**Semi-hollow electric guitar: product brief**

**Who and why**
- Stage players who want some of the voice and look of an arched hollow guitar, but with less howl at high volume.

**The product**
- Six-string semi-hollow electric guitar, gold arched front, trimmed edges, hung from a strap.
- Two pickups, used singly or together, each with its own volume and tone.

**Targets**
- 3,000 a year; works cost at most 450 euros.
- Mass at most 4.2 kg.
- Fits our case: 1,100 mm long and 400 mm wide inside.
- 22 frets, the last one within reach of the hand.
- String height at fret 12 adjustable at least from 1.5 to 2.5 mm.
- Sounding length of each string adjustable by at least 5 mm.
- Carries any string set up to 750 N total pull, tuned up for years. A usual set pulls about 460 N.
- A broken string can be replaced on stage without tools.
- Low mains hum; no howl at stage volume.
- Every electrical part can be replaced without ungluing anything.

**Must mate with**
- String scale 628.65 mm, as on the rest of our range.
- Strings of 0.25 to 1.17 mm with standard 4 mm ball ends.
- 6.35 mm amplifier plug.

**Environment**
- Indoors and in vans, 5 to 40 °C, 30 to 70 % humidity.

**The maker**
- Instrument woodworkers with a small metal and plastics shop.
- Our presses take metal only, no wood.
- One fitter sets up each guitar with hand tools.

---

Positions are in mm from the bridge line, x toward the head.

**1. What the strings ask**

The worst set pulls 750 N, or 125 N a string. It loads the tailpiece, its two anchors, the body between anchors and neck, the neck joint and the neck. The strings turn about 13° over the bridge, which presses it down with 750 × sin 13° = 170 N. These loads stay on for years, so creep matters as well as strength.

**2. A solid spine between two air chambers**

- *Fully hollow* loses at the anchors. Each takes 375 N some 12 mm above the middle of a 4.5 mm plate: 4.5 N·m. Round an 11.2 mm bushing that is 6 × 4,500 / (11.2 × 4.5²) = 119 MPa, and wood crushes.
- *Solid* loses on mass. The chambers hold about 70,000 mm² × 44 mm = 3.1 l, which in mahogany adds 1.7 kg.

So a mahogany block 104 mm wide runs from tail to neck. Bushings 22 mm long go through the top into it, and the tipping stress falls to about 9 MPa. The width leaves 5 mm of wood beside the outer bushings, cut only by a groove for the ground wire. The block also stiffens the top against feedback.

**3. Bent sides, carved plates**

Routing the body from one slab would buy over 7 l of mahogany (461 x 362 x 44 mm) and turn over half of it into chips. The cost aim rules that out. The sides are a 3 mm rim of five 0.6 mm veneers, glued up in a heated form. Linings double the plates' gluing edge.

Pressed laminate would make stable arched plates, but our presses take no wood. Top and back are carved from maple, 4.5 mm thick, with solid pads over the block. The price is movement with humidity.

One f-hole opens the bass chamber. The treble chamber is taken by the controls, which go in through a screwed cover in the back. Its opening is 98 x 48 mm.

**4. Reaching fret 22**

Fret 22 lies at x = 176. The treble cutaway runs back to x = 174, so beside that fret the fingers have only about 24 mm of body to reach across. This settles the neck joint. A bolted neck in a full-width pocket would be 56 mm wide where the body itself is only 57 mm, and would break out into the cutaway. A glued tenon 33.8 mm wide and about 71 mm long leaves wood on both sides. The neck's shoulders take the pull on about 475 mm²: 750 / 475 = 1.6 MPa on average.

**5. A neck that can be straightened**

The neck is one piece of mahogany, 20 to 23 mm thick with its rosewood board. Strings bow it, so a bought two-way truss rod lies under the board and is set with a 4 mm key behind the nut.

The head tilts 9°, which holds the strings down in the nut. Three tuners a side keep it short: six in line, even at 25 mm pitch, would add 49 mm of wood at the far end. The tuners are bought sealed 16:1 worm units, which lock themselves.

**6. Separate bridge and tailpiece**

One bar doing both jobs would take the full 750 N through a section already cut by six saddle wells. Here the bridge sees only the 170 N downward.

- Each saddle slides 6.4 mm in a 10 mm well, driven by a captive screw.
- Two thumbwheels move the bar 3.1 mm down and 2.5 mm up. Half of that shows at fret 12.
- The tailpiece hooks on two M8 studs, 82.55 mm apart. Diagonal slots, 2 mm wide, take the string from above. Drawn taut, it swings under the slot's lip, and its 4 mm ball seats in a pocket.

Both bars are die-cast aluminium. At 3,000 a year casting forms wells, hooks and ball pockets with little machining, where milled brass would take long cycles. Zinc casts more easily still, but bears only about 20 MPa for years without creep. The worst set puts an estimated 42 MPa on the tailpiece and 25 MPa on the bridge, and even a usual 460 N set puts 42 × 460 / 750 = 26 MPa on the tailpiece. Only the lightly loaded saddles are zinc.

**7. Pickups that cancel hum**

A single coil picks up mains hum. Two coils of opposite winding and polarity, in series, cancel it and add the signal. Each has 5,000 turns and 3.8 kilohm, so a pickup measures 7.6 kilohm. A bar magnet lies beneath, and a grounded nickel silver cover closes it. Each pickup hangs in its ring on two M2.5 screws against springs, and moves 8.6 mm.

**8. How the pieces are made**

- *Top, back, block, neck, board:* routed. Inside corners take the cutter's radius.
- *Rim, linings, jack patch:* veneers in a hot form. The tightest face has a radius of 15 mm, so a 0.6 mm veneer strains about 2 %.
- *Bridge, tailpiece, saddles:* die castings with draft, then plated. The two bars are aluminium, which takes a zincate dip before plating; the saddles are zinc.
- *Posts, studs, bushings, strap buttons:* turned. Saddle screws are cold headed.
- *Knobs, rings, bobbins, nut, control and rod covers:* moulded ABS, with draft in the deep ones. Bindings are cut from ABS strip or sheet.
- *Pickup covers and baseplates:* nickel silver, drawn or bent on our metal presses.
- *Bought:* tuners, truss rod, fret wire, pots, selector, jack, capacitors, magnets, winding wire, slugs, the other screws and strings.

**9. Assembly**

1. Glue rim, end rim and dowels to the block, and jack patch and linings inside the rim; then glue on back and top. Bind the edges.
2. Lay the rod in the neck; pin and glue the board, bind it, inlay and fret it.
3. Glue in the neck and finish the wood.
4. Press in the bushings, the treble stud's over the bared ground wire.
5. Hang the pickups in their rings and screw the rings down.
6. Pass jack, selector and pots in through the back, tighten their nuts, push on the knobs, solder, and close the cover.
7. Fit nut, tuners, strap buttons, posts, studs, tailpiece and bridge. String, set up, and fit the rod cover.

**10. Check against the brief**

- *Scale and frets:* met, 628.65 mm and 22. The reach to the last one, across about 24 mm of body, is to be tested by players.
- *Case:* met, about 995 mm long over the strap button and 362 mm wide, in 1,100 x 400 mm.
- *Mass:* planned at 3.5 kg, estimated at up to 3.8 kg with all hardware. Under 4.2 kg, but by too little to be sure; to be weighed, and the block must lose more wood if it is over.
- *String height:* met, about 0.2 to 3.0 mm at fret 12, which spans the 1.5 to 2.5 mm asked.
- *String length:* met, 6.4 mm against at least 5 mm.
- *750 N for years:* shown by estimate for the two cast bars only. The tailpiece carries about 42 MPa and the bridge 25 MPa. Die-cast aluminium yields at about 140 MPa, so they stand at 42 / 140 = 30 % and 25 / 140 = 18 % of yield, where it hardly creeps at 40 °C. For the anchors' wood, the neck and its glued joint, which the strings also tip, creep at 40 °C must still be worked out. A long creep test must follow before release.
- *String change:* no tool is needed by design; to be tested on stage.
- *Hum and howl:* to be tested.
- *Electrical repair:* met; pots, selector and jack come out through the back, and the pickups unscrew from the front.
- *Plug:* met, 6.45 mm bore for 6.35 mm.
- *Pickups:* met; a three-way selector gives either or both, and four pots give each its volume and tone.
- *Strings:* the 1.17 mm string fits its 1.6 mm way through the tailpiece, and the 4 mm ball its 5.4 mm pocket. The thicker twist beside the ball is to be tried, and the way widened if it jams.
- *Humidity:* to be tested. The solid top may move 4 mm or more across its width if it settles at 30 and then at 70 %, and rim, binding and paint must follow, from 5 to 40 °C. If they can't, the plates must be quarter-sawn and sealed inside, or bought as laminate if they still move too much.
- *Cost:* not costed; parts, tools and hours at 3,000 a year must be summed against the 450 euros. Bent sides, moulded trim, cast bars and bought mechanisms serve it.
- *Other weak spot:* the pickup covers are soldered about 9 mm from plastic bobbins, so the iron must be quick.

design.py (build123d, millimetres) builds the pieces and their assembly, and ends with product, the parts list, where each made piece names the folder of its shop programs. Part 1 of 2:

FILE: design.py
"""Semi-hollow electric guitar, lying on its back: x from the bridge line toward the head, +y the bass side."""
from functools import cache
from math import atan2, copysign, degrees, pi, radians, tan

from build123d import *


# Strings, in the neck's coordinates
SCALE, FRETS = 628.65, 22
GAUGES = [0.25, 0.33, 0.43, 0.66, 0.91, 1.17]  # treble first
BRIDGE_PITCH, NUT_PITCH = 10.4, 7
NUT_ACTION, ACTION = 0.1, 1.8  # of the notches over the frets, at the nut and at fret 12

# Body
JOINT, OUTLINE_Y = 238, 28.5  # where the heel meets the rim, and where the rim starts to curve away from it
# The outline from the neck round the bass horn: (radius, degrees turned), or (length, 0)
OUTLINE = [(15, -54), (9, 0), (72, 31), (37, 82), (89, 37), (588, 9), (62, -64), (121, 86), (166, 43), (449, 14), (164, 24),
           (20, 0), (79, 68), (224, 34), (69, -74), (64, 61), (22, 129), (30, -114), (56, -42)]
JACK_FLAT = 12  # the straight of the outline that takes the jack
RIM_H, RIM_T, PLATE, BINDING_T = 44, 3, 4.5, 1.5
LINING_H, LINING_T = 8, 3
BASS_LINING, TREBLE_LINING, JACK_PATCH = (43, 631), (740, 1297), (780, 860)  # from and to, along the rim
DOWELS, DOWEL_D, DOWEL_STAND, GLUE_PLAY = [(-100, 0), (92, 0)], 6, 5, 0.05  # through the block, into top and back
HATCH_AT, HATCH_TILT = (-55, -108, -8.3), 6.5  # the floor of the control cover's recess in the back, and its slope
HATCH_L, HATCH_W, HATCH_T, HATCH_LEDGE, HATCH_PLAY, HATCH_SCREW_L = 116, 66, 2, 9, 0.4, 8
BLOCK_W, PAD_SLOPE = 104, {"top": 25, "back": 17}
TOP_ARCH, BACK_ARCH, ARCH_ROOT = 7, 11, 0.2  # the top's at the bridge line: its crown falls with the neck
ARCH_CURVE = [(0, 0), (0.15, 0.14), (0.32, 0.39), (0.5, 0.65), (0.67, 0.84), (0.84, 0.95), (1, 1)]  # share of the way in, share of the height
# Stations round the arch: its foot, the top's crown, the top's swell between them, the back's crown
ARCH_STATIONS = [((226, 0), (171, 0), 0, (190, 0)), ((227, 32), (170, 28), 0, (186, 14)), ((249, 60), (168, 44), 1.5, (183, 30)),
                 ((266, 92), (162, 51), 4, (180, 46)), ((246, 117), (152, 53), 5, (172, 58)), ((200, 122), (138, 53), 4.5, (157, 61)),
                 ((150, 114), (116, 53), 3, (130, 56)), ((98, 105), (84, 53), 1.5, (90, 52)), ((50, 125), (45, 55), 1, (48, 58)),
                 ((5, 159), (5, 60), 1, (5, 68)), ((-47, 169), (-30, 62), 0.5, (-30, 72)), ((-102, 148), (-58, 56), 0, (-58, 64)),
                 ((-148, 95), (-78, 38), 0, (-80, 42)), ((-168, 30), (-87, 12), 0, (-90, 13)), ((-170, -45), (-88, -18), 0, (-91, -20)),
                 ((-155, -114), (-80, -45), 0, (-83, -50)), ((-117, -163), (-62, -61), 0, (-64, -70)), ((-62, -170), (-35, -64), 0.5, (-36, -73)),
                 ((0, -149), (2, -60), 1, (2, -65)), ((45, -119), (42, -55), 1, (44, -55)), ((85, -105), (80, -53), 1.5, (80, -50)),
                 ((126, -115), (110, -53), 1.5, (106, -49)), ((157, -108), (132, -52), 1, (122, -45)), ((166, -76), (149, -50), 0.5, (134, -35)),
                 ((172, -45), (164, -40), 0, (150, -21)), ((197, -25), (170, -23), 0, (177, -9))]
# The f-hole's free edge: x, y, corner radius
F_HOLE = [(19, 124, 8), (55, 106, 130), (80, 90, 18), (80.5, 73.5, 6), (67, 73.5, 6), (67, 83, 4), (76, 85, 2), (49, 100, 95), (-4, 101.5, 10),
          (-32, 119, 130), (-55, 138.5, 24), (-55, 157.5, 6.5), (-41, 157.5, 6.5), (-41, 145.5, 5), (-51, 143.5, 2), (-31, 125, 48)]
EDGING_T = 1
POCKET, POCKET_EARS, POCKET_R, POCKET_DEPTH = (41, 72.5), (20, 87), 5, 18
WINDOW_END = 6  # the harness window is cut through the block from its treble side to this y
RELIEF_X, RELIEF_Y, RELIEF_L, RELIEF_W = -120, 26, 80, 22  # two slots lighten the block behind the tailpiece
GROOVE_W, GROOVE_DEPTH, GROOVE_Y = 8, 12, -20  # for the ground wire, and the neck pickup's lead, which passes under its cover

# Neck
NECK_ANGLE, NECK_RISE = 2, 7  # its face runs parallel to the top's crown, and this high above it
NUT_W, NUT_T, BOARD_END, BOARD_END_W = 43, 5, 167, 59
BOARD_T, BOARD_R = 6, 305
TENON_W, TENON_PLAY, TENON_R, MORTISE_DEPTH, HEEL_LAP = 34, 0.2, 4, 34, 4  # the heel laps over the rim below the mortise
HEEL = [(262, 85), (266, 63), (272, 45), (281, 31.5), (293, 23), (307, 19), (322, 17.2), (337, 16.7)]  # x, depth of the half ellipse
NUT_DEPTH = 14
THROAT = [(12, 29, 18), (24, 48, 25), (37, 80, 36)]  # beyond the nut, half width, depth
HEAD_ANGLE, HEAD_T = 9, 14
HEAD_FLARE = [(17, 27), (34, 41.5)]  # beyond the nut, half width
HEAD_SIDE = (97, 31.8)
HEAD_END = [(150, 29.5), (166.5, 4), (167, -29.5)]
TUNER_ROWS = [(47, 26), (85, 20), (123, 17.3)]  # along the head's face, from the middle
ROD_L, ROD_W, ROD_H, ROD_DEPTH, ROD_BARREL_L, ROD_BARREL_D = 440, 6, 9, 9.1, 14, 7
BARREL_ROOM_W, BARREL_ROOM_DEPTH = 7.5, 10  # its end keeps the rod from sliding toward the head
ACCESS_X, ACCESS_L, ACCESS_W = 11, 10, 14  # beyond the nut: here a 4 mm hexagon key (ISO 2936) swings over 60 degrees
COVER_L, COVER_W, COVER_T = 42, 29, 2
COVER_SCREWS = [(36, 0), (5, 9), (5, -9)]
FRET_W, FRET_H, FRET_BEVEL, TANG_H = 2.7, 1.2, 30, 1.4
SLOT_W, SLOT_DEPTH = 0.6, 1.8  # sawn, for standard fret wire: tang 0.5, 0.9 over its barbs
SAW_D, SAW_STOP = 40, 8.5  # the slots are blind: the saw's centre stops so far short of the board's edges
BOARD_PINS, BOARD_PIN_D, BOARD_PIN_L, BOARD_PIN_STAND = [(192, -10), (577, 10)], 3, 8, 2.5  # they place the board for gluing
DOT_D, DOT_H, DOT_FRETS, DOT_PAIR_Y = 6, 2, (3, 5, 7, 9, 15, 17, 19, 21), 17
NUT_NOTCH, NUT_SLOPE = 0.9, 5  # the notches fall toward the head, so that each string sounds from the front edge

# Bridge and tailpiece
BRIDGE_X, BRIDGE_SLANT, POST_SPAN = -3, 3, 74
BRIDGE_L, BRIDGE_W, BRIDGE_H, BRIDGE_FLOOR, BRIDGE_R = 86, 14.5, 9.2, 2.7, 5
KEEL_L, KEEL_H = 56, 2.4  # deepens the bar between the thumbwheels
WELL_L, WELL_W = 10, 8.4
SADDLE_T, SADDLE_W, SADDLE_H, SADDLE_NOTCH, SADDLE_AXIS = 3.5, 8, 9, 0.6, 3
INTONATION = [0.5, -0.5, -1, 1, 0, -0.5]  # each saddle from the middle of its well
SADDLE_SCREW_D, SADDLE_SCREW_L, SADDLE_HEAD_D, SADDLE_HEAD_H, SADDLE_HOLE = 3, 16.5, 4.5, 2, 3.2
CLIP_GROOVE, CLIP_D, CLIP_T = 1.9, 4.5, 0.5  # DIN 6799
WHEEL_D, WHEEL_H, PIN_D, PIN_H = 16, 2.5, 6, 6.5
SHANK_D, SHANK_PITCH, SHANK_L, UNDERCUT_D, UNDERCUT_L = 8, 1.25, 20, 6.2, 2.5  # M8
BUSHING_D, BUSHING_L, BUSHING_HOLE = 11.2, 22, 11.1
TAIL_X, STUD_SPAN = -40, 82.55  # the standard stop bar's spacing
TAIL_L, TAIL_W, TAIL_H, TAIL_EAR, TAIL_RISE, HOOK_PLAY = 100, 16.5, 11, 4.8, 5.5, 0.4
BELLY_L, BELLY_H = 68, 4  # deepens the bar between the studs
CORE_X, CORE_D, CORE_H = 0, 3.5, 5.5  # cored from below, between the strings
STRING_SLOT, SLOT_SLANT, SLOT_CROSS = 2, 35, -2.5  # quick change: a diagonal slot from above, and the x at which it crosses its string
SLOT_FLOOR, WAY_W, WAY_RISE = 2.8, 1.6, 13  # the slot's floor; the string's way out under its lip, and the slope of that lip
TAIL_STRING_Z, BALL_D, BALL_W = 4.2, 4, 3  # the standard ball end
SEAT_X, SEAT_D, SEAT_CONE = 4, 5.4, 30  # the ball's pocket, open to the rear
STUD_D, STUD_COLLAR, STUD_NECK_D, STUD_NECK_H, STUD_HEAD = 13, 1.5, 7.8, 5, 2.8
SLOT, SLOT_H, SMALL_SLOT = 1.5, 1.5, (0.8, 1)  # for a screwdriver
CAST_DRAFT, DRAFT = 2, 1

# Pickups: the standard humbucker's sizes
PICKUPS = {"bridge": (40.5, 11, 180), "neck": (143.5, 8.5, 0)}  # x, height of the ring, turn
RING_W, RING_L, RING_WALL, RING_SCREW_X, RING_SCREW_Y = 45.5, 89.5, 2, 18.7, 40.7
CAN_W, CAN_L, CAN_H, CAN_T, CAN_R, CAN_PROUD = 38.5, 70, 19, 0.5, 3.5, 2.5
POLES, POLE_PITCH, POLE_X, POLE_HEAD_D, POLE_HEAD_H, POLE_L = 6, 10.2, 9, 4.8, 3, 16
FOOT_SPAN, FOOT_W, FOOT_END, LEG_Y = 79, 10, 43, 33.3
BASE_GAP, SOLDER_GAP = 1, 0.1  # the cover clears the baseplate's edge, and its rim is soldered on the feet, well below the bobbins
WINDOW_PLAY = 0.2  # round the cover, in its ring
PICKUP_RISE = 2.5  # then the bridge pickup's cover all but meets the open strings, and the neck pickup's the fretted ones
HEIGHT_D, HEIGHT_PITCH, HEIGHT_L, COLLAR_H = 2.5, 0.45, 25, 1.1  # M2.5, tapped in a collar drawn from each foot
BASE_T, BASE_NOTCH, LEAD_AT, LEAD_HOLE = 1.2, 1.5, (-13.5, 29.5), 3.5
MAGNET, KEEPER_W, SHIM_L, SHIM_X, SLUG_D = (13, 58, 3), 5, 52, -13.5, 5
BOBBIN_L, BOBBIN_W, BOBBIN_H, BOBBIN_SEAT, FLANGE, CORE_W, COIL_W = 66.5, 17.5, 10, 2.5, 1.5, 7.2, 15
SPRING_D, SPRING_WIRE, SPRING_FREE = 4.4, 0.5, 24

# Controls
POTS = [(-46, -85, 270), (-14, -125.5, 270), (-106, -92, 90), (-72, -130.5, 90)]  # neck and bridge volume, neck and bridge tone: x, y, turn
SWITCH = (7, -89, 240)
POT_D, POT_DEPTH, POT_BUSH, POT_SHAFT, POT_LEN, POT_HOLE, LUG_PITCH, LUG_REACH, LUG_Z = 24, 10, 9.5, 6, 19, 9.8, 7.5, 22, -3.55
SWITCH_BUSH, SWITCH_HOLE, SWITCH_SEAT_D, SWITCH_DEPTH, SWITCH_PIVOT, SWITCH_THROW = 12, 12.2, 17, 12, 6, 18
JACK_BORE, JACK_NECK, JACK_NECK_L, JACK_HOLE, JACK_DEPTH, JACK_TAG_Y = 6.45, 9.5, 9.5, 9.7, 25, 6  # for a 6.35 plug
POT_SPLIT, POT_SPLINES, PANEL_WASHER = 1.2, 18, 15.5
LOCK_D, LOCK_T = 17, 0.5  # toothed washers, inside the body
KNOB_D, KNOB_H, KNOB_WALL, KNOB_TICKS, POT_TURN = 25, 14, 2, 11, 300
KNOB_RIB, KNOB_GRIP = 0.5, 0.08  # radius of the ribs in its bore, and how much smaller than the shaft they leave it
LEVER_D, LEVER_L, TIP_Z, TIP_FOOT = 3.5, 15, 9, 5  # the selector's tip screws on, M3.5, and tightens on the lever's shoulder
TUNER_RATIO, TUNER_HOLE, TUNER_POST_D, TUNER_POST_H, TUNER_EYE, TUNER_OFF, TUNER_DEEP = 16, 10, 6, 25, 20.5, 7.5, 10.5
TUNER_REACH, TUNER_BUTTON, TUNER_LUG, MODULE, WORM_TURNS = 33, 23, (-8.5, 6.5), 0.5, 4
STRAP_D, STRAP_WAIST, STRAP_FOOT, STRAP_H, STRAP_HOLE, FELT_D, FELT_T, HEEL_BUTTON_X = 13.5, 7.5, 11, 10, 3.7, 13, 1.5, 259
PILOTS = {2: 1.4, 2.2: 1.6, 3.5: 2.5}  # in wood, by the screw's size

UP, DOWN = (Align.CENTER, Align.CENTER, Align.MIN), (Align.CENTER, Align.CENTER, Align.MAX)
RIM_Z = BACK_ARCH + PLATE
TOP_Z = RIM_Z + RIM_H
HEAD_X = SCALE + NUT_T
ROD_X = SCALE + 1
MORTISE_Z = TOP_Z - MORTISE_DEPTH
HEEL_Z = MORTISE_Z - HEEL_LAP
MOUTH_Y = TENON_W / 2 + TENON_R
DOWEL_HOLE, DOWEL_DEPTH, BOARD_PIN_HOLE = DOWEL_D + GLUE_PLAY, DOWEL_STAND + 0.5, BOARD_PIN_D + GLUE_PLAY
BALL_X = SEAT_X - BALL_D / 2 - BALL_W / 2 * tan(radians(SEAT_CONE))
BOBBIN_Z = MAGNET[2]
SLUG_L = BOBBIN_Z + BOBBIN_H
CAN_TOP = SLUG_L + CAN_T
FOOT_DROP = CAN_H - CAN_TOP + SOLDER_GAP
SPRING_L = CAN_TOP - CAN_PROUD - RING_WALL + FOOT_DROP
NUT_STRING_Z = BOARD_T + FRET_H + NUT_ACTION
BRIDGE_STRING_Z = BOARD_T + FRET_H + 2 * ACTION - NUT_ACTION
CLIP_Z = BRIDGE_W + 0.15
WHEEL_R = MODULE * TUNER_RATIO / 2
WORM_R, WORM_L = TUNER_OFF - WHEEL_R, WORM_TURNS * pi * MODULE


def row(pitch, count=len(GAUGES)):
    return [(k - (count - 1) / 2) * pitch for k in range(count)]


def fret_x(n):
    return SCALE * 2 ** (-n / 12)


def half_width(x):
    return (NUT_W + (BOARD_END_W - NUT_W) * (SCALE - x) / (SCALE - BOARD_END)) / 2


def camber(y):
    """How far the board's radius has fallen at y."""
    return BOARD_R - (BOARD_R**2 - y**2) ** 0.5


def crown_z(x):
    """Height of the top's crown over its margin."""
    return TOP_ARCH - x * tan(radians(NECK_ANGLE))


POLE_Y = row(POLE_PITCH, POLES)
BOBBIN_SCREW_Y = (-2 * POLE_PITCH, 2 * POLE_PITCH)
DOTS = [((fret_x(n - 1) + fret_x(n)) / 2, y) for n, y in [*((n, 0) for n in DOT_FRETS), (12, DOT_PAIR_Y), (12, -DOT_PAIR_Y)]]
CROWN = Location((0, 0, TOP_Z + PLATE + TOP_ARCH), (0, NECK_ANGLE, 0))
NECK = CROWN * Pos(0, 0, NECK_RISE)
HEAD = Location((HEAD_X, 0, 0), (0, HEAD_ANGLE, 0))  # in the neck's coordinates, as are the next three
TUNERS = [HEAD * Location((x, side * y, -HEAD_T), (0, 0, 90 * side)) for side in (-1, 1) for x, y in TUNER_ROWS[::-side]]
TUNER_SCREWS = [place * Location((TUNER_LUG[0], copysign(TUNER_LUG[1], place.position.Y), 0), (180, 0, 0)) for place in TUNERS]
HEEL_BUTTON = NECK.inverse() * Location((HEEL_BUTTON_X, 0, HEEL_Z), (180, 0, 0))
BRIDGE = Location((BRIDGE_X, 0, (NECK * Pos(BRIDGE_X, 0, BRIDGE_STRING_Z)).position.Z - SADDLE_H - BRIDGE_FLOOR), (0, 0, BRIDGE_SLANT))
TAIL = Pos(TAIL_X, 0, TOP_Z + PLATE + crown_z(TAIL_X) + TAIL_RISE)
POSTS = [BRIDGE * Pos(0, y, -WHEEL_H) for y in row(POST_SPAN, 2)]
STUDS = [TAIL * Pos(0, y, -STUD_COLLAR) for y in row(STUD_SPAN, 2)]
BUSHINGS = [Pos(p.X, p.Y, TOP_Z + PLATE + crown_z(p.X) - BUSHING_L) for p in (place.position for place in POSTS + STUDS)]
WELLS = [Pos(0, y, BRIDGE_FLOOR - camber(y)) for y in row(BRIDGE_PITCH)]
RINGS = [CROWN * Location((x, 0, high), (0, 0, turn)) for x, high, turn in PICKUPS.values()]  # at the ring's top face
RING_SCREWS = [ring * Pos(x, y) for ring in RINGS for x in (-RING_SCREW_X, RING_SCREW_X) for y in (-RING_SCREW_Y, RING_SCREW_Y)]
RING_SCREW_L, STRAP_SCREW_L = 20, 30
HATCH = Location(HATCH_AT, (180 - HATCH_TILT, 0, 0))  # in the back's coordinates, z outward
HATCH_SCREWS = [Pos(side * (HATCH_L - HATCH_W) / 2, 0) * Rot(0, 0, turn) * Pos(side * (HATCH_W - HATCH_LEDGE) / 2, 0) for side in (-1, 1) for turn in (-45, 45)]


@cache
def outline(inset, start=MOUTH_Y):
    """The body's edge, so far in: from y = start at the neck, round to the corner beside the heel."""
    with BuildLine() as line:
        point, way = Vector(JOINT - inset, OUTLINE_Y), Vector(0, 1)
        Line((point.X, start), point)
        for size, turn in OUTLINE:
            edge = JernArc(point, way, size - inset * copysign(1, turn), turn) if turn else Line(point, point + way * size)
            point, way = edge @ 1, edge % 1
        Line(point, (JOINT, point.Y))
    return line.wire()


def drafted(sketch, height, angle):
    """A level sketch raised with draft; a negative angle widens it."""
    with BuildPart() as prism:
        extrude(sketch, height, dir=(0, 0, 1))
        draft(prism.faces().sort_by(Axis.Z)[1:-1], Plane.XY.offset(sketch.center().Z), angle)
    return prism.part


def cored(d, long, angle=DRAFT):
    """A mould's pin, widening from z = 0 upward."""
    return Solid.make_cone(d / 2, d / 2 + long * tan(radians(angle)), long)


def plan(inset):
    first, *edges, last = outline(inset).order_edges()
    corner = (JOINT - inset, (last @ 1).Y)
    return Face(Wire([Edge.make_line(corner, first @ 1), *edges, Edge.make_line(last @ 0, corner)]))


def on_rim(edge, share):
    """On an edge of the outline at half the rim's height, with z pointing out and y up."""
    way = edge.tangent_at(share)
    return Plane(edge.position_at(share) + (0, 0, RIM_Z + RIM_H / 2), x_dir=way, z_dir=(way.Y, -way.X, 0)).location


END_Y = -(outline(RIM_T) @ 1).Y  # half the width of the end rim, which closes the body at the neck
TAIL_EDGE = outline(0).order_edges()[JACK_FLAT - 2]
JACK_SEAT = on_rim(outline(0).order_edges()[JACK_FLAT], 0.5)
JACK = JACK_SEAT * Pos(0, 0, -RIM_T - LINING_T - LOCK_T)
TAIL_BUTTON = on_rim(TAIL_EDGE, TAIL_EDGE.param_at_point(TAIL_EDGE.intersect(Plane.XZ).vertex().center()))


@cache
def arch(which):
    """The swell of the top or back, rising through z = 0."""
    rings = []
    for share, rise in ARCH_CURVE:
        points = []
        for foot, top, swell, back in ARCH_STATIONS:
            crown, high, swell = (top, crown_z(top[0]), swell) if which == "top" else (back, BACK_ARCH, 0)
            points.append(Vector(foot) * (1 - share) + Vector(crown) * share + (0, 0, rise * high + (1 - rise) * (4 * rise * swell - ARCH_ROOT)))
        rings.append(Wire([Edge.make_spline(points, periodic=True, parameters=list(range(len(points) + 1)))]))
    return Solid.make_loft(rings)


@cache
def mount(x, y, turn):
    """Square to the top's arch: where a control bears on its lock washer beneath it, and where its nut bears above."""
    def surface(start, way, lift=0):
        hits = arch("top").find_intersection_points(Axis(start - (0, 0, lift), way))
        point, normal = max(hits, key=lambda hit: hit[0].Z)
        return point + (0, 0, lift), normal
    point, normal = surface(Vector(x, y), (0, 0, 1))
    place = Plane(point, x_dir=(normal.Z, 0, -normal.X), z_dir=normal).location * Rot(0, 0, turn)
    under, over = ([(surface((place * Rot(0, 0, a) * Pos(r, 0)).position, normal, lift)[0] - point).dot(normal) for a in range(0, 360, 30) for r in (5, edge / 2)]
                   for lift, edge in ((0, LOCK_D), (PLATE, PANEL_WASHER)))
    return [Pos(0, 0, TOP_Z) * place * Pos(0, 0, z) for z in (min(under) - LOCK_T, max(over))]


def control_holes():
    """Place and diameter of each control's hole, in the top's coordinates."""
    return [(Pos(0, 0, -TOP_Z) * mount(*spot)[1], d) for spot, d in [*((pot, POT_HOLE) for pot in POTS), (SWITCH, SWITCH_HOLE)]]


def f_hole(margin):
    with BuildSketch() as hole:
        with BuildLine():
            FilletPolyline([corner[:2] for corner in F_HOLE], radius=[corner[2] for corner in F_HOLE], close=True)
        make_face()
        if margin:
            offset(amount=margin)
    return hole.face()


def pickup_pocket(x):
    with BuildSketch() as pocket:
        with Locations((x, 0)):
            RectangleRounded(*POCKET, POCKET_R)
            RectangleRounded(*POCKET_EARS, POCKET_R)
    return pocket.face()


def mortise(start=BOARD_END - 2 * POCKET_R):
    """From the neck pickup's pocket out through the rim; its mouth is rounded like the tenon's root."""
    with BuildSketch() as slot:
        with BuildLine():
            side = [(start, TENON_W / 2), (JOINT, TENON_W / 2), (JOINT, MOUTH_Y + 6), (JOINT + 12, MOUTH_Y + 6)]
            radii = [POCKET_R, TENON_R, POCKET_R, POCKET_R]
            FilletPolyline([*side, *((x, -y) for x, y in side[::-1])], radius=radii + radii[::-1], close=True)
        make_face()
    return slot.face()


def hatch(margin):
    """The control cover's outline, so much wider."""
    with BuildSketch() as oval:
        SlotOverall(HATCH_L + 2 * margin, HATCH_W + 2 * margin)
    return oval.face()


def tongue_seat():
    with BuildSketch() as seat:
        with Locations((BOARD_END - 3 * POCKET_R, 0)):
            RectangleRounded(JOINT - BOARD_END + 3 * POCKET_R, BOARD_END_W + 1, POCKET_R, align=(Align.MIN, Align.CENTER))
    return seat.face()

def plate_hollow(which):
    """Under the arch, either side of the pad that lies on the block."""
    with BuildPart() as hollow:
        add(arch(which))
        with BuildSketch(Plane.YZ):
            flank = [(BLOCK_W / 2 + z / tan(radians(PAD_SLOPE[which])), z) for z in (-1, 2 * BACK_ARCH)]
            Polygon(*flank, *((-y, z) for y, z in flank[::-1]), align=None)
        extrude(amount=2 * JOINT, both=True, mode=Mode.SUBTRACT)
        if which == "back":  # and a pad for the control cover's screws
            add(drafted(Pos(HATCH_AT[:2]) * hatch(1), BACK_ARCH + 1, PAD_SLOPE[which] - 90), mode=Mode.SUBTRACT)
    return hollow.part

@cache
def plate(which):
    with BuildPart() as board:
        extrude(plan(BINDING_T), PLATE, dir=(0, 0, 1))
        add(arch(which).moved(Pos(0, 0, PLATE)))
        add(plate_hollow(which), mode=Mode.SUBTRACT)
    return board.part


def ring_pilots():
    """Where each ring screw enters the top, in its coordinates, and how deep the pilot goes from there."""
    heights = [high for _, high, _ in PICKUPS.values() for _ in range(4)]
    return [(Pos(0, 0, -TOP_Z) * place * Pos(0, 0, -high), RING_SCREW_L + 1 - high) for place, high in zip(RING_SCREWS, heights)]


def make_top():
    with BuildPart() as top:
        add(plate("top"))
        for face in [f_hole(EDGING_T), mortise(), *(pickup_pocket(x) for x, _, _ in PICKUPS.values())]:
            extrude(face, RIM_H, both=True, mode=Mode.SUBTRACT)
        extrude(tongue_seat().moved(Pos(0, 0, PLATE)), TOP_ARCH, mode=Mode.SUBTRACT)
        with Locations(*(Pos(0, 0, -TOP_Z) * place for place in BUSHINGS)):
            Cylinder(BUSHING_HOLE / 2, 2 * BUSHING_L, align=UP, mode=Mode.SUBTRACT)
        with Locations(*(Pos(0, 0, -TOP_Z) * place for place in RING_SCREWS)):
            Cylinder(PILOTS[2] / 2, RING_SCREW_L + 1, align=DOWN, mode=Mode.SUBTRACT)
        for place, d in control_holes():
            with Locations(place):
                Cylinder(d / 2, 3 * PLATE, mode=Mode.SUBTRACT)
        with Locations(*DOWELS):
            Cylinder(DOWEL_HOLE / 2, DOWEL_DEPTH, align=UP, mode=Mode.SUBTRACT)
    return top.part


def make_back():
    with BuildPart() as back:
        add(plate("back"))
        mirror(about=Plane.XY, mode=Mode.REPLACE)
        extrude(HATCH * hatch(HATCH_PLAY), BACK_ARCH, mode=Mode.SUBTRACT)
        extrude(HATCH * hatch(-HATCH_LEDGE), -RIM_Z, mode=Mode.SUBTRACT)
        with Locations(*(HATCH * place for place in HATCH_SCREWS)):
            Cylinder(PILOTS[2] / 2, RIM_Z, align=DOWN, mode=Mode.SUBTRACT)
        with Locations(*DOWELS):
            Cylinder(DOWEL_HOLE / 2, DOWEL_DEPTH, align=DOWN, mode=Mode.SUBTRACT)
    return back.part


def make_control_cover():
    with BuildPart() as cover:  # the treble chamber has no f-hole to work through
        extrude(hatch(0), HATCH_T)
        with Locations(*(place * Pos(0, 0, HATCH_T) for place in HATCH_SCREWS)):
            CounterSinkHole(1.1, 2, counter_sink_angle=90)
    return cover.part


def make_dowel():
    with BuildPart() as dowel:
        Cylinder(DOWEL_D / 2, RIM_H + 2 * DOWEL_STAND)
    return dowel.part


def strip(path, thickness, height):
    """A band bent along a path, standing on z = 0."""
    with BuildPart() as band:
        with BuildSketch(Plane(path @ 0, x_dir=(0, 0, 1), z_dir=path % 0)):
            Rectangle(height, thickness, align=(Align.MIN, Align.CENTER))
        sweep(path=path)
    return band.part


def lining_path(run):
    path = outline(RIM_T + LINING_T / 2)
    return path.trim(run[0] / path.length, run[1] / path.length)


def make_rim():
    with BuildPart() as rim:  # five veneers of 0.6, glued up in a heated form
        add(strip(outline(RIM_T / 2, END_Y), RIM_T, RIM_H))
        for place, d in ((JACK_SEAT, JACK_HOLE), (TAIL_BUTTON, STRAP_HOLE)):
            with Locations(Pos(0, 0, -RIM_Z) * place):
                Cylinder(d / 2, 4 * RIM_T, mode=Mode.SUBTRACT)
    return rim.part


def make_end_rim():
    with BuildPart() as rim:  # glued on the block's end; the neck's shoulders seat on it
        with Locations((JOINT - RIM_T / 2, 0)):
            Box(RIM_T, 2 * END_Y, RIM_H, align=UP)
        extrude(Pos(0, 0, RIM_H) * mortise(), MORTISE_DEPTH, dir=(0, 0, -1), mode=Mode.SUBTRACT)
    return rim.part


def make_jack_patch():
    with BuildPart() as patch:  # doubles the rim between the linings
        add(strip(lining_path(JACK_PATCH), LINING_T, RIM_H - 2 * LINING_H))
        with Locations(Pos(0, 0, -RIM_Z - LINING_H) * JACK):
            Cylinder(JACK_HOLE / 2, 4 * LINING_T, mode=Mode.SUBTRACT)
    return patch.part


def make_bass_lining():
    return strip(lining_path(BASS_LINING), LINING_T, LINING_H)  # the linings are glued up from veneers like the rim


def make_treble_lining():
    return strip(lining_path(TREBLE_LINING), LINING_T, LINING_H)


def make_body_binding():
    return strip(outline(BINDING_T / 2), BINDING_T, PLATE)


def make_heel_binding():
    edge = outline(BINDING_T)  # closes the back's binding under the heel
    return strip(Edge.make_line((JOINT - BINDING_T / 2, (edge @ 1).Y), (JOINT - BINDING_T / 2, (edge @ 0).Y)), BINDING_T, PLATE)


def make_f_hole_edging():
    with BuildPart() as edging:
        extrude(f_hole(EDGING_T) - f_hole(0), RIM_H, both=True)
        add(plate("top"), mode=Mode.INTERSECT)
    return edging.part


def block_plan():
    with BuildSketch() as shape:
        add(plan(RIM_T))
        Rectangle(3 * JOINT, BLOCK_W, mode=Mode.INTERSECT)
    return shape.face()


def harness_window():
    with BuildSketch() as window:
        with Locations((PICKUPS["bridge"][0], WINDOW_END)):
            RectangleRounded(POCKET[0], BLOCK_W * 3 / 4, POCKET_R, align=(Align.CENTER, Align.MAX))
    return window.face()


def weight_reliefs():
    with BuildSketch() as slots:
        with Locations((RELIEF_X, RELIEF_Y), (RELIEF_X, -RELIEF_Y)):
            SlotOverall(RELIEF_L, RELIEF_W)
    return slots.faces()


def wire_grooves():
    """Two ends of each: between the pickups, and from the treble stud into the chamber."""
    return [[(x, GROOVE_Y) for x, _, _ in PICKUPS.values()], [(TAIL_X, -STUD_SPAN / 2), (TAIL_X, -BLOCK_W / 2 - GROOVE_W)]]


def make_centre_block():
    with BuildPart() as block:  # its top face is z = 0
        extrude(block_plan(), RIM_H, dir=(0, 0, -1))
        for face, depth in [(harness_window(), RIM_H), (mortise(), MORTISE_DEPTH), *((pickup_pocket(x), POCKET_DEPTH) for x, _, _ in PICKUPS.values())]:
            extrude(face, depth, dir=(0, 0, -1), mode=Mode.SUBTRACT)
        extrude(weight_reliefs(), RIM_H, dir=(0, 0, -1), mode=Mode.SUBTRACT)
        with BuildSketch():
            for ends in wire_grooves():
                SlotArc(Edge.make_line(*ends), GROOVE_W)
        extrude(amount=-GROOVE_DEPTH, mode=Mode.SUBTRACT)
        with Locations(*(Pos(0, 0, -TOP_Z) * place for place in BUSHINGS)):
            Cylinder(BUSHING_HOLE / 2, BUSHING_L, align=UP, mode=Mode.SUBTRACT)
        with Locations(*(Pos(0, 0, -TOP_Z) * place for place in RING_SCREWS[4:])):  # only the neck ring's screws reach the block
            Cylinder(PILOTS[2] / 2, RING_SCREW_L + 1, align=DOWN, mode=Mode.SUBTRACT)
        with Locations(Pos(0, 0, -TOP_Z) * TAIL_BUTTON):
            Cylinder(PILOTS[3.5] / 2, STRAP_SCREW_L - STRAP_H, align=DOWN, mode=Mode.SUBTRACT)
        with Locations(*DOWELS):
            Hole(DOWEL_HOLE / 2)
    return block.part


def neck_plan():
    with BuildSketch() as shape:
        with BuildLine():
            for side, corner in ((1, HEAD_END[0]), (-1, HEAD_END[-1])):
                flare = [(HEAD_X, side * half_width(HEAD_X)), *((HEAD_X + x, side * y) for x, y in HEAD_FLARE)]
                Line((BOARD_END, side * BOARD_END_W / 2), flare[0])
                ThreePointArc(flare)
                ThreePointArc(flare[-1], (HEAD_X + HEAD_SIDE[0], side * HEAD_SIDE[1]), (HEAD_X + corner[0], corner[1]))
            ThreePointArc([(HEAD_X + x, y) for x, y in HEAD_END])
            Line((BOARD_END, BOARD_END_W / 2), (BOARD_END, -BOARD_END_W / 2))
        make_face()
    return shape.face()


def neck_loft(rows):
    """Half ellipses under the neck's face: x, half width, depth."""
    arcs = [Edge.make_ellipse(half, depth, Plane.YZ.offset(x), 180, 360) if half >= depth else
            Edge.make_ellipse(depth, half, Plane((x, 0, 0), (0, 0, -1), (1, 0, 0)), -90, 90) for x, half, depth in rows]
    return Solid.make_loft([Wire([arc, Edge.make_line(arc @ 1, arc @ 0)]) for arc in arcs])


def rod_channels():
    """The truss rod's channel and the wider rooms for its barrel and its key, each with its depth."""
    faces, access = [], HEAD_X + ACCESS_X
    for start, end, wide, depth in ((ROD_X - ROD_L, access, ROD_W + 0.2, ROD_DEPTH), (ROD_X - ROD_BARREL_L, ROD_X - 1, BARREL_ROOM_W, BARREL_ROOM_DEPTH),
                                    (access, access + ACCESS_L, ACCESS_W, ROD_DEPTH)):
        with BuildSketch() as channel:
            with Locations(((start + end) / 2, 0)):
                SlotCenterToCenter(end - start, wide)
        faces.append((channel.face(), depth))
    return faces


def carved_neck():
    with BuildPart() as head:
        extrude(neck_plan(), RIM_H, dir=(0, 0, -1))
        split(bisect_by=Plane.YZ.offset(HEAD_X))
        split(bisect_by=Plane(HEAD), keep=Keep.BOTTOM)
        split(bisect_by=Plane(HEAD).offset(-HEAD_T))
        throat = neck_loft([(HEAD_X, half_width(HEAD_X), NUT_DEPTH), *((HEAD_X + x, half, depth) for x, half, depth in THROAT)])
        add(Solid.make_box(THROAT[-1][0], 2 * NUT_W, RIM_H, Plane((HEAD_X, -NUT_W, -RIM_H))) - throat, mode=Mode.SUBTRACT)
    with BuildPart() as neck:
        for rows in ([(BOARD_END, HEEL[0][1]), HEEL[0]], HEEL, [HEEL[-1], (HEAD_X, NUT_DEPTH)]):
            add(neck_loft([(x, half_width(x), depth) for x, depth in rows]))
        split(bisect_by=Plane(NECK.inverse() * Pos(0, 0, HEEL_Z)))
        add(head.part)
    return neck.part


def make_neck():
    with BuildPart() as neck:
        add(carved_neck())
        with BuildSketch(Plane(NECK.inverse() * Pos(0, 0, TOP_Z + PLATE))) as cheeks:  # cheeks and shoulders of the tenon
            Rectangle(2 * JOINT, 2 * NUT_W)
            Rectangle(2 * JOINT, TENON_W - TENON_PLAY, mode=Mode.SUBTRACT)
            fillet([corner for corner in cheeks.vertices() if abs(corner.Y) < MOUTH_Y], TENON_R)
        extrude(amount=-2 * RIM_H, mode=Mode.SUBTRACT)
        with Locations(NECK.inverse() * Pos(0, 0, MORTISE_Z)):
            Box(2 * JOINT, 2 * NUT_W, 2 * HEEL_LAP, align=DOWN, mode=Mode.SUBTRACT)
        with Locations(*BOARD_PINS):
            Cylinder(BOARD_PIN_HOLE / 2, BOARD_PIN_L - BOARD_PIN_STAND, align=DOWN, mode=Mode.SUBTRACT)
        for face, depth in rod_channels():
            extrude(face, -depth, mode=Mode.SUBTRACT)
        with Locations(*TUNERS):
            Cylinder(TUNER_HOLE / 2, 2 * HEAD_T + 2, mode=Mode.SUBTRACT)
        for place, d, depth in neck_pilots():
            with Locations(place):
                Cylinder(d / 2, depth, align=DOWN, mode=Mode.SUBTRACT)
    return neck.part


def neck_pilots():
    """Place, diameter and depth of each screw's pilot hole."""
    return [*((place, PILOTS[2.2], 9) for place in TUNER_SCREWS), *((HEAD * Pos(spot), PILOTS[2], 9) for spot in COVER_SCREWS),
            (HEEL_BUTTON, PILOTS[3.5], STRAP_SCREW_L - STRAP_H)]


def cambered(height):
    """All that lies under the board's radius, with its crest at this height."""
    return Solid.make_cylinder(BOARD_R, 4 * SCALE, Plane((-2 * SCALE, 0, height - BOARD_R), x_dir=(0, 0, -1), z_dir=(1, 0, 0)))


def board_plan():
    corners = [(x, side * (half_width(x) - BINDING_T)) for x, side in ((BOARD_END + BINDING_T, -1), (SCALE, -1), (SCALE, 1), (BOARD_END + BINDING_T, 1))]
    return Face(Wire.make_polygon(corners))


def saw_path(n):
    """Where the saw's centre runs for fret n, seen along the neck: round the board's radius, whose crest is the origin."""
    angle = degrees((half_width(fret_x(n)) - BINDING_T - SAW_STOP) / BOARD_R)
    return Edge.make_circle(BOARD_R - SLOT_DEPTH + SAW_D / 2, Plane((0, -BOARD_R, 0)), 90 - angle, 90 + angle)


def make_fingerboard():
    with BuildPart() as board:
        extrude(board_plan(), BOARD_T + 1)
        add(cambered(BOARD_T), mode=Mode.INTERSECT)
        for n in range(1, FRETS + 1):
            with BuildSketch(Plane.YZ.shift_origin((0, 0, BOARD_T)).offset(fret_x(n) - SLOT_W / 2)):
                SlotArc(saw_path(n), SAW_D)
        extrude(amount=SLOT_W, mode=Mode.SUBTRACT)
        with Locations(*BOARD_PINS):
            Cylinder(BOARD_PIN_HOLE / 2, BOARD_PIN_STAND + 1, align=UP, mode=Mode.SUBTRACT)
        with Locations(*((x, y, BOARD_T - camber(y) - DOT_H) for x, y in DOTS)):
            Cylinder(DOT_D / 2, BOARD_T, align=UP, mode=Mode.SUBTRACT)
    return board.part


def make_side_binding():
    with BuildPart() as binding:
        with BuildSketch():
            long = SCALE - BOARD_END - 0.05
            Polygon((0, 0), (long, 0), (long, BOARD_T - camber(NUT_W / 2)), (0, BOARD_T - camber(BOARD_END_W / 2)), align=None)
        extrude(amount=BINDING_T)
    return binding.part


def make_end_binding():
    half = half_width(BOARD_END + BINDING_T) - BINDING_T
    with BuildPart() as binding:
        with BuildSketch():
            with BuildLine():
                edge = Polyline((-half, BOARD_T - camber(half)), (-half, 0), (half, 0), (half, BOARD_T - camber(half)))
                ThreePointArc(edge @ 1, (0, BOARD_T), edge @ 0)
            make_face()
        extrude(amount=BINDING_T)
    return binding.part


def make_dot():
    with BuildPart() as dot:
        Cylinder(DOT_D / 2 - 0.05, DOT_H, align=DOWN)
    return dot.part


def make_fret(n):
    """Fret wire, cut to length and bevelled; its tang is trimmed at both ends to the run-out of its slot."""
    half = half_width(fret_x(n))
    axis, angle = Axis((0, 0, -BOARD_R), (1, 0, 0)), degrees(half / BOARD_R)
    with BuildPart() as fret:
        with BuildSketch(Plane.YZ):
            SlotArc(saw_path(n), SAW_D)
        extrude(amount=SLOT_W / 2 + 0.02, both=True)
        add(cambered(0), mode=Mode.INTERSECT)
        add(cambered(-TANG_H), mode=Mode.SUBTRACT)
        with BuildSketch(Plane.XZ, mode=Mode.PRIVATE) as section:
            with BuildLine():
                crown = ThreePointArc((-FRET_W / 2, 0), (0, FRET_H), (FRET_W / 2, 0))
                Line(crown @ 1, crown @ 0)
            make_face()
        revolve(section.sketch.rotate(axis, -angle), axis, 2 * angle)
        with BuildSketch(Plane.YZ):
            with Locations((0, -camber(half) - FRET_H)):
                Trapezoid(2 * (half - 0.2 + FRET_H * tan(radians(FRET_BEVEL))), BOARD_T, 90 - FRET_BEVEL, align=(Align.CENTER, Align.MIN))
                Rectangle(2 * half, BOARD_T, align=(Align.CENTER, Align.MAX))
        extrude(amount=FRET_W, both=True, mode=Mode.INTERSECT)
    return fret.part


def make_nut():
    with BuildPart() as nut:
        with BuildSketch():
            Rectangle(NUT_T, NUT_W)
        extrude(amount=NUT_STRING_Z + 2 * NUT_NOTCH, taper=DRAFT / 2)
        add(cambered(NUT_STRING_Z + NUT_NOTCH), mode=Mode.INTERSECT)
        with BuildSketch(Plane(Location((-NUT_T / 2, 0, NUT_STRING_Z), (0, NUT_SLOPE, 0)) * Plane.YZ.location)):
            with Locations(*((y, -camber(y) - gauge / 3) for y, gauge in zip(row(NUT_PITCH), GAUGES))):  # deeper for a thicker string
                Polygon((0, 0), (1.5, 2), (-1.5, 2), align=None)
        extrude(amount=2 * NUT_T, both=True, mode=Mode.SUBTRACT)
        with BuildSketch():  # cored from below
            SlotOverall(NUT_W - 4, 1.6, rotation=90)
        extrude(amount=4, taper=DRAFT, mode=Mode.SUBTRACT)
    return nut.part


def make_rod_cover():
    with BuildPart() as cover:
        with BuildSketch():
            with BuildLine():
                flank = ThreePointArc((0, COVER_W / 2), (COVER_L / 2, COVER_W / 3), (COVER_L - 4.5, 4.5))
                mirror(about=Plane.XZ)
                ThreePointArc(flank @ 1, (COVER_L, 0), (COVER_L - 4.5, -4.5))
                Line((0, COVER_W / 2), (0, -COVER_W / 2))
            make_face()
        extrude(amount=COVER_T)
        with Locations(*((x, y, COVER_T) for x, y in COVER_SCREWS)):
            CounterSinkHole(1.1, 2, counter_sink_angle=90)
    return cover.part


def bridge_casting():
    with BuildPart() as bridge:
        with BuildSketch():
            RectangleRounded(BRIDGE_W, BRIDGE_L, BRIDGE_R)
        extrude(amount=BRIDGE_H + 1, taper=DRAFT)
        add(cambered(BRIDGE_H), mode=Mode.INTERSECT)
        fillet(bridge.faces().sort_by(Axis.Z)[-1].edges(), 0.5)
        with BuildSketch():
            RectangleRounded(BRIDGE_W, KEEL_L, 1)
        extrude(amount=-KEEL_H, taper=CAST_DRAFT)
        for well in WELLS:
            with BuildSketch(Plane(well), mode=Mode.PRIVATE) as floor:
                RectangleRounded(WELL_L, WELL_W, 0.4)
            add(drafted(floor.sketch, BRIDGE_H, -CAST_DRAFT), mode=Mode.SUBTRACT)
        with Locations(*((0, y) for y in row(POST_SPAN, 2))):
            add(cored(PIN_D + 0.3, BRIDGE_H, CAST_DRAFT), mode=Mode.SUBTRACT)
    return bridge.part


def make_bridge():
    with BuildPart() as bridge:
        add(bridge_casting())
        with Locations(*(well * Location((0, 0, SADDLE_AXIS), (0, 90, 0)) for well in WELLS)):
            Cylinder(SADDLE_HOLE / 2, 2 * BRIDGE_W, mode=Mode.SUBTRACT)
    return bridge.part

def saddle_casting():
    with BuildPart() as saddle:
        with BuildSketch(mode=Mode.PRIVATE) as foot:
            RectangleRounded(SADDLE_T, SADDLE_W, 0.5)
        add(drafted(foot.sketch, SADDLE_H + SADDLE_NOTCH, DRAFT))
        with BuildSketch(Plane.XZ):  # bevelled to a narrow edge
            Polygon((-SADDLE_T / 2, 2 * SADDLE_AXIS - 0.5), (1.25, SADDLE_H + SADDLE_NOTCH + 1), (-SADDLE_T / 2, SADDLE_H + SADDLE_NOTCH + 1), align=None)
        extrude(amount=SADDLE_W, both=True, mode=Mode.SUBTRACT)
        with BuildSketch(Plane.YZ):
            Polygon((0, SADDLE_H), (1.2, SADDLE_H + 1), (-1.2, SADDLE_H + 1), align=None)
        extrude(amount=SADDLE_T, both=True, mode=Mode.SUBTRACT)
    return saddle.part


def make_saddle():
    with BuildPart() as saddle:
        add(saddle_casting())
        with Locations(Location((0, 0, SADDLE_AXIS), (0, 90, 0))):
            Cylinder(SADDLE_SCREW_D / 2, 2 * SADDLE_T, mode=Mode.SUBTRACT)  # M3
    return saddle.part


def turned(profile):
    """Radii and heights, turned about z."""
    with BuildPart() as part:
        with BuildSketch(Plane.XZ):
            Polygon(*profile, align=None)
        revolve(axis=Axis.Z)
    return part.part

def slotted(part, width, depth):
    with BuildPart() as head:
        add(part)
        with Locations((0, 0, part.bounding_box().max.Z)):
            Box(STUD_D + 1, width, 2 * depth, mode=Mode.SUBTRACT)
    return head.part


def make_saddle_screw():
    r, head, groove = SADDLE_SCREW_D / 2, SADDLE_HEAD_D / 2, CLIP_GROOVE / 2
    return slotted(turned([(0, -SADDLE_SCREW_L), (r - 0.3, -SADDLE_SCREW_L), (r, 0.3 - SADDLE_SCREW_L), (r, -CLIP_Z - CLIP_T - 0.05), (groove, -CLIP_Z - CLIP_T - 0.05),
                           (groove, -CLIP_Z), (r, -CLIP_Z), (r, 0), (head, 0), (head, SADDLE_HEAD_H - 0.3), (head - 0.3, SADDLE_HEAD_H), (0, SADDLE_HEAD_H)]), *SMALL_SLOT)


SHANK = [(0, -SHANK_L), (SHANK_D / 2 - 0.9, -SHANK_L), (SHANK_D / 2, 0.9 - SHANK_L), (SHANK_D / 2, -UNDERCUT_L), (UNDERCUT_D / 2, -UNDERCUT_L), (UNDERCUT_D / 2, 0)]
POST = [*SHANK, (WHEEL_D / 2 - 0.3, 0), (WHEEL_D / 2, 0.3), (WHEEL_D / 2, WHEEL_H), (PIN_D / 2, WHEEL_H), (PIN_D / 2, WHEEL_H + PIN_H), (0, WHEEL_H + PIN_H)]
STUD_TOP = STUD_COLLAR + STUD_NECK_H + STUD_HEAD
STUD = [*SHANK, (STUD_D / 2, 0), (STUD_D / 2, STUD_COLLAR), (STUD_NECK_D / 2, STUD_COLLAR), (STUD_NECK_D / 2, STUD_TOP - STUD_HEAD), (STUD_D / 2, STUD_TOP - STUD_HEAD),
        (STUD_D / 2, STUD_TOP - 1.2), (STUD_D / 2 - 2, STUD_TOP), (0, STUD_TOP)]
BUSHING = [(SHANK_D / 2, 0), (BUSHING_D / 2 - 0.4, 0), (BUSHING_D / 2, 1), (BUSHING_D / 2, BUSHING_L), (SHANK_D / 2, BUSHING_L)]
STRAP_BUTTON = [(STRAP_HOLE / 2, 0), (STRAP_FOOT / 2, 0), (STRAP_FOOT / 2, 1), (STRAP_WAIST / 2, 4), (STRAP_WAIST / 2, 7), (STRAP_D / 2, 7), (STRAP_D / 2, 8.5),
                (STRAP_D / 2 - 1.5, STRAP_H), (3.5, STRAP_H), (STRAP_HOLE / 2, STRAP_H - 3.5 + STRAP_HOLE / 2)]


def make_post():
    return slotted(turned(POST), SLOT, SLOT_H)  # the thumbwheel's rim is knurled; a screwdriver reaches the slot through the bridge


def make_stud():
    return slotted(turned(STUD), SLOT, SLOT_H)


def make_bushing():
    return turned(BUSHING)  # M8 inside; the knurl outside stands 0.2 higher, and bites into the wood


def make_strap_button():
    return turned(STRAP_BUTTON)


def make_felt():
    with BuildPart() as felt:
        Cylinder(FELT_D / 2, FELT_T, align=UP)
        Hole(STRAP_HOLE / 2)
    return felt.part


def ball_seat():
    """Along x in the tailpiece: a pocket from the rear that ends in a cone."""
    r = SEAT_D / 2
    cone = r * tan(radians(SEAT_CONE))
    return Location((SEAT_X, 0, TAIL_STRING_Z), (0, -90, 0)) * turned([(0, 0), (r, cone), (r + TAIL_W * tan(radians(CAST_DRAFT)), cone + TAIL_W), (0, cone + TAIL_W)])


def tail_cores():
    return [Location((CORE_X, y, CORE_H - BELLY_H), (180, 0, 0)) * cored(CORE_D, CORE_H, CAST_DRAFT) for y in row(BRIDGE_PITCH, len(GAUGES) + 1)]


def string_slot():
    """Diagonally across the whole bar: the string is laid in here, and swings straight as it is drawn taut."""
    with BuildSketch(Plane((SLOT_CROSS, 0, SLOT_FLOOR))) as slot:
        Rectangle(2 * TAIL_W, STRING_SLOT, rotation=-SLOT_SLANT)
    return drafted(slot.sketch, TAIL_H, -CAST_DRAFT)


def string_way():
    """A flat wedge from the ball's pocket to the front, between the slot and the taut string's line."""
    start = SEAT_X - BALL_D / 2
    with BuildPart() as wedge:
        for x in (start, TAIL_W / 2 + 1):
            near, roof = (WAY_W / 2 + (x - start) * tan(radians(angle)) for angle in (CAST_DRAFT, WAY_RISE))
            far = (x - SLOT_CROSS) * tan(radians(SLOT_SLANT))
            with BuildSketch(Plane.YZ.shift_origin((0, 0, TAIL_STRING_Z)).offset(x)):
                Polygon((-far, -near), (near, -near), (near, roof), (-far, roof), align=None)
        loft(ruled=True)
    return wedge.part


def make_tailpiece():
    radius, reach = TAIL_W / 2 - 0.25, STUD_SPAN / 2 - STUD_D / 2 - TAIL_W / 2
    with BuildPart() as hump:
        with BuildSketch(Plane.XY.offset(TAIL_H - radius)):
            SlotCenterToCenter(2 * reach, 2 * radius, rotation=90)
            split(bisect_by=Plane.YZ)
        revolve(axis=Axis((0, 0, TAIL_H - radius), (0, 1, 0)), revolution_arc=-180)
        split(bisect_by=Plane.XY.offset(TAIL_EAR))
    with BuildPart() as bar:
        with BuildSketch():
            SlotOverall(TAIL_L, TAIL_W, rotation=90)
        extrude(amount=TAIL_EAR, taper=CAST_DRAFT)
        add(hump.part)
        with BuildSketch():
            RectangleRounded(TAIL_W, BELLY_L, 3)
        extrude(amount=-BELLY_H, taper=CAST_DRAFT)
        with BuildSketch():  # hooks, open toward the bridge; their ends bear on the studs
            with Locations(*((TAIL_W / 2 + HOOK_PLAY / 2, y) for y in row(STUD_SPAN, 2))):
                SlotCenterToCenter(TAIL_W, STUD_NECK_D + HOOK_PLAY)
        extrude(amount=TAIL_EAR + 0.1, taper=-CAST_DRAFT, mode=Mode.SUBTRACT)
        for cut in (ball_seat(), string_slot(), string_way()):
            with Locations(*((0, y) for y in row(BRIDGE_PITCH))):
                add(cut, mode=Mode.SUBTRACT)
        add(tail_cores(), mode=Mode.SUBTRACT)
    return bar.part


def make_ring(pickup):
    high = PICKUPS[pickup][1]
    with BuildPart() as ring:  # its top face is z = 0
        with BuildSketch(Plane.XY.offset(-high)):
            RectangleRounded(RING_W, RING_L, 2)
        extrude(amount=high, taper=DRAFT)
        fillet(ring.edges().group_by(Axis.Z)[-1], 0.6)
        with BuildSketch(Plane.XY.offset(-high), mode=Mode.PRIVATE) as hollow:  # cored, but for a post in each corner
            Rectangle(RING_W - 2 * RING_WALL, RING_L - 2 * RING_WALL)
            with GridLocations(RING_W - 2 * RING_WALL, RING_L - 2 * RING_WALL, 2, 2):
                Rectangle(9.5, 9.5, mode=Mode.SUBTRACT)
            fillet(hollow.vertices(), 1)
        add(drafted(hollow.sketch, high - RING_WALL, DRAFT), mode=Mode.SUBTRACT)
        with BuildSketch():
            RectangleRounded(CAN_W + 2 * WINDOW_PLAY, CAN_L + 2 * WINDOW_PLAY, CAN_R)
            with Locations(*((0, y) for y in row(FOOT_SPAN, 2))):
                Circle(1.4)
        extrude(amount=-high, mode=Mode.SUBTRACT)
        with GridLocations(2 * RING_SCREW_X, 2 * RING_SCREW_Y, 2, 2):
            CounterSinkHole(1.15, 2, counter_sink_angle=90)
            with Locations(Location((0, 0, -RING_WALL / 2), (180, 0, 0))):
                add(cored(2.3, high), mode=Mode.SUBTRACT)
    return ring.part


def can(inset):
    """The pickup cover's outside, or with its thickness its inside; the baseplate's top is z = 0."""
    with BuildPart() as shape:
        with BuildSketch(Plane.XY.offset(CAN_TOP - CAN_H)):
            RectangleRounded(CAN_W - 2 * inset, CAN_L - 2 * inset, CAN_R - inset)
        extrude(amount=CAN_H - inset)
        fillet(shape.edges().group_by(Axis.Z)[-1], 3 * CAN_T - inset)
    return shape.part


def make_pickup_cover():
    with BuildPart() as cover:
        add(can(0))
        add(can(CAN_T), mode=Mode.SUBTRACT)
        with Locations(*((POLE_X, y, CAN_TOP) for y in POLE_Y)):
            Hole(POLE_HEAD_D / 2 + 0.2)
    return cover.part


BASE_W, BASE_L = (size - 2 * (CAN_T + BASE_GAP) for size in (CAN_W, CAN_L))
BASE_HOLES = [*((POLE_X, y, 3.3) for y in POLE_Y), *((x, y, 2.5) for x in (-POLE_X, POLE_X) for y in BOBBIN_SCREW_Y), (*LEAD_AT, LEAD_HOLE)]
NOTCH_Y = LEG_Y - 3 * BASE_T


def make_baseplate():
    with BuildPart() as base:
        with BuildSketch():
            RectangleRounded(BASE_W, BASE_L, CAN_R - CAN_T)
            with Locations((0, NOTCH_Y + FOOT_W / 2), (0, -NOTCH_Y - FOOT_W / 2)):
                Rectangle(FOOT_W + 2 * BASE_NOTCH, FOOT_W, mode=Mode.SUBTRACT)
            for x, y, d in BASE_HOLES:
                with Locations((x, y)):
                    Circle(d / 2, mode=Mode.SUBTRACT)
        extrude(amount=-BASE_T)
        with BuildSketch(Plane.YZ):  # a leg and its foot
            with BuildLine():
                y, low = LEG_Y - BASE_T / 2, -FOOT_DROP - BASE_T / 2
                FilletPolyline((NOTCH_Y, -BASE_T / 2), (y, -BASE_T / 2), (y, low), (FOOT_END, low), radius=1.5 * BASE_T)
            trace(line_width=BASE_T)
            mirror(about=Plane.YZ)
        extrude(amount=FOOT_W / 2, both=True)
        with Locations(*((0, y, -FOOT_DROP) for y in row(FOOT_SPAN, 2))):
            Cylinder((HEIGHT_D + BASE_T) / 2, BASE_T + COLLAR_H, align=DOWN)
            Hole(HEIGHT_D / 2)
    return base.part


def make_bobbin(screws):
    with BuildPart() as bobbin:
        for z, high, wide in ((0, FLANGE, BOBBIN_W), (FLANGE, BOBBIN_H - 2 * FLANGE, CORE_W), (BOBBIN_H - FLANGE, FLANGE, BOBBIN_W)):
            with BuildSketch(Plane.XY.offset(z)):
                SlotCenterToCenter(BOBBIN_L - BOBBIN_W if wide > CORE_W else 2 * POLE_Y[-1], wide, rotation=90)
            extrude(amount=high)
        bore = 2.4 if screws else SLUG_D - 0.05  # the screws form their thread, the slugs are pressed in
        for ys, d in ((POLE_Y, bore), (row(POLE_PITCH, POLES - 1), 1.7)):
            with Locations(*((0, y, BOBBIN_SEAT) for y in ys)):
                Cylinder(d / 2, BOBBIN_SEAT, align=DOWN, mode=Mode.SUBTRACT)
                add(cored(d, BOBBIN_H, 0.6), mode=Mode.SUBTRACT)
        if screws:
            with Locations(*((0, y, BOBBIN_H - POLE_HEAD_H) for y in POLE_Y)):
                add(cored(POLE_HEAD_D + 0.2, POLE_HEAD_H), mode=Mode.SUBTRACT)
    return bobbin.part


def make_coil():
    with BuildPart() as coil:  # 5,000 turns, 3.8 kilohm
        with BuildSketch(Plane.XY.offset(FLANGE)):
            SlotCenterToCenter(2 * POLE_Y[-1], COIL_W, rotation=90)
            SlotCenterToCenter(2 * POLE_Y[-1], CORE_W, rotation=90, mode=Mode.SUBTRACT)
        extrude(amount=BOBBIN_H - 2 * FLANGE)
    return coil.part


def bar(wide, long):
    with BuildPart() as piece:
        Box(wide, long, BOBBIN_Z, align=UP)
    return piece.part


def make_magnet():
    return bar(*MAGNET[:2])


def make_shim():
    return bar(BOBBIN_Z, SHIM_L)


def make_keeper():
    with BuildPart() as keeper:  # only carries the flux from the magnet to the pole screws
        add(bar(KEEPER_W, MAGNET[1]))
        for x, y, d in BASE_HOLES:
            if x == POLE_X:
                with Locations((0, y, BOBBIN_Z)):
                    Hole(d / 2)
    return keeper.part


def make_spring():
    with BuildPart() as spring:
        Cylinder(SPRING_D / 2, SPRING_L, align=UP)
        Hole(SPRING_D / 2 - SPRING_WIRE)
    return spring.part
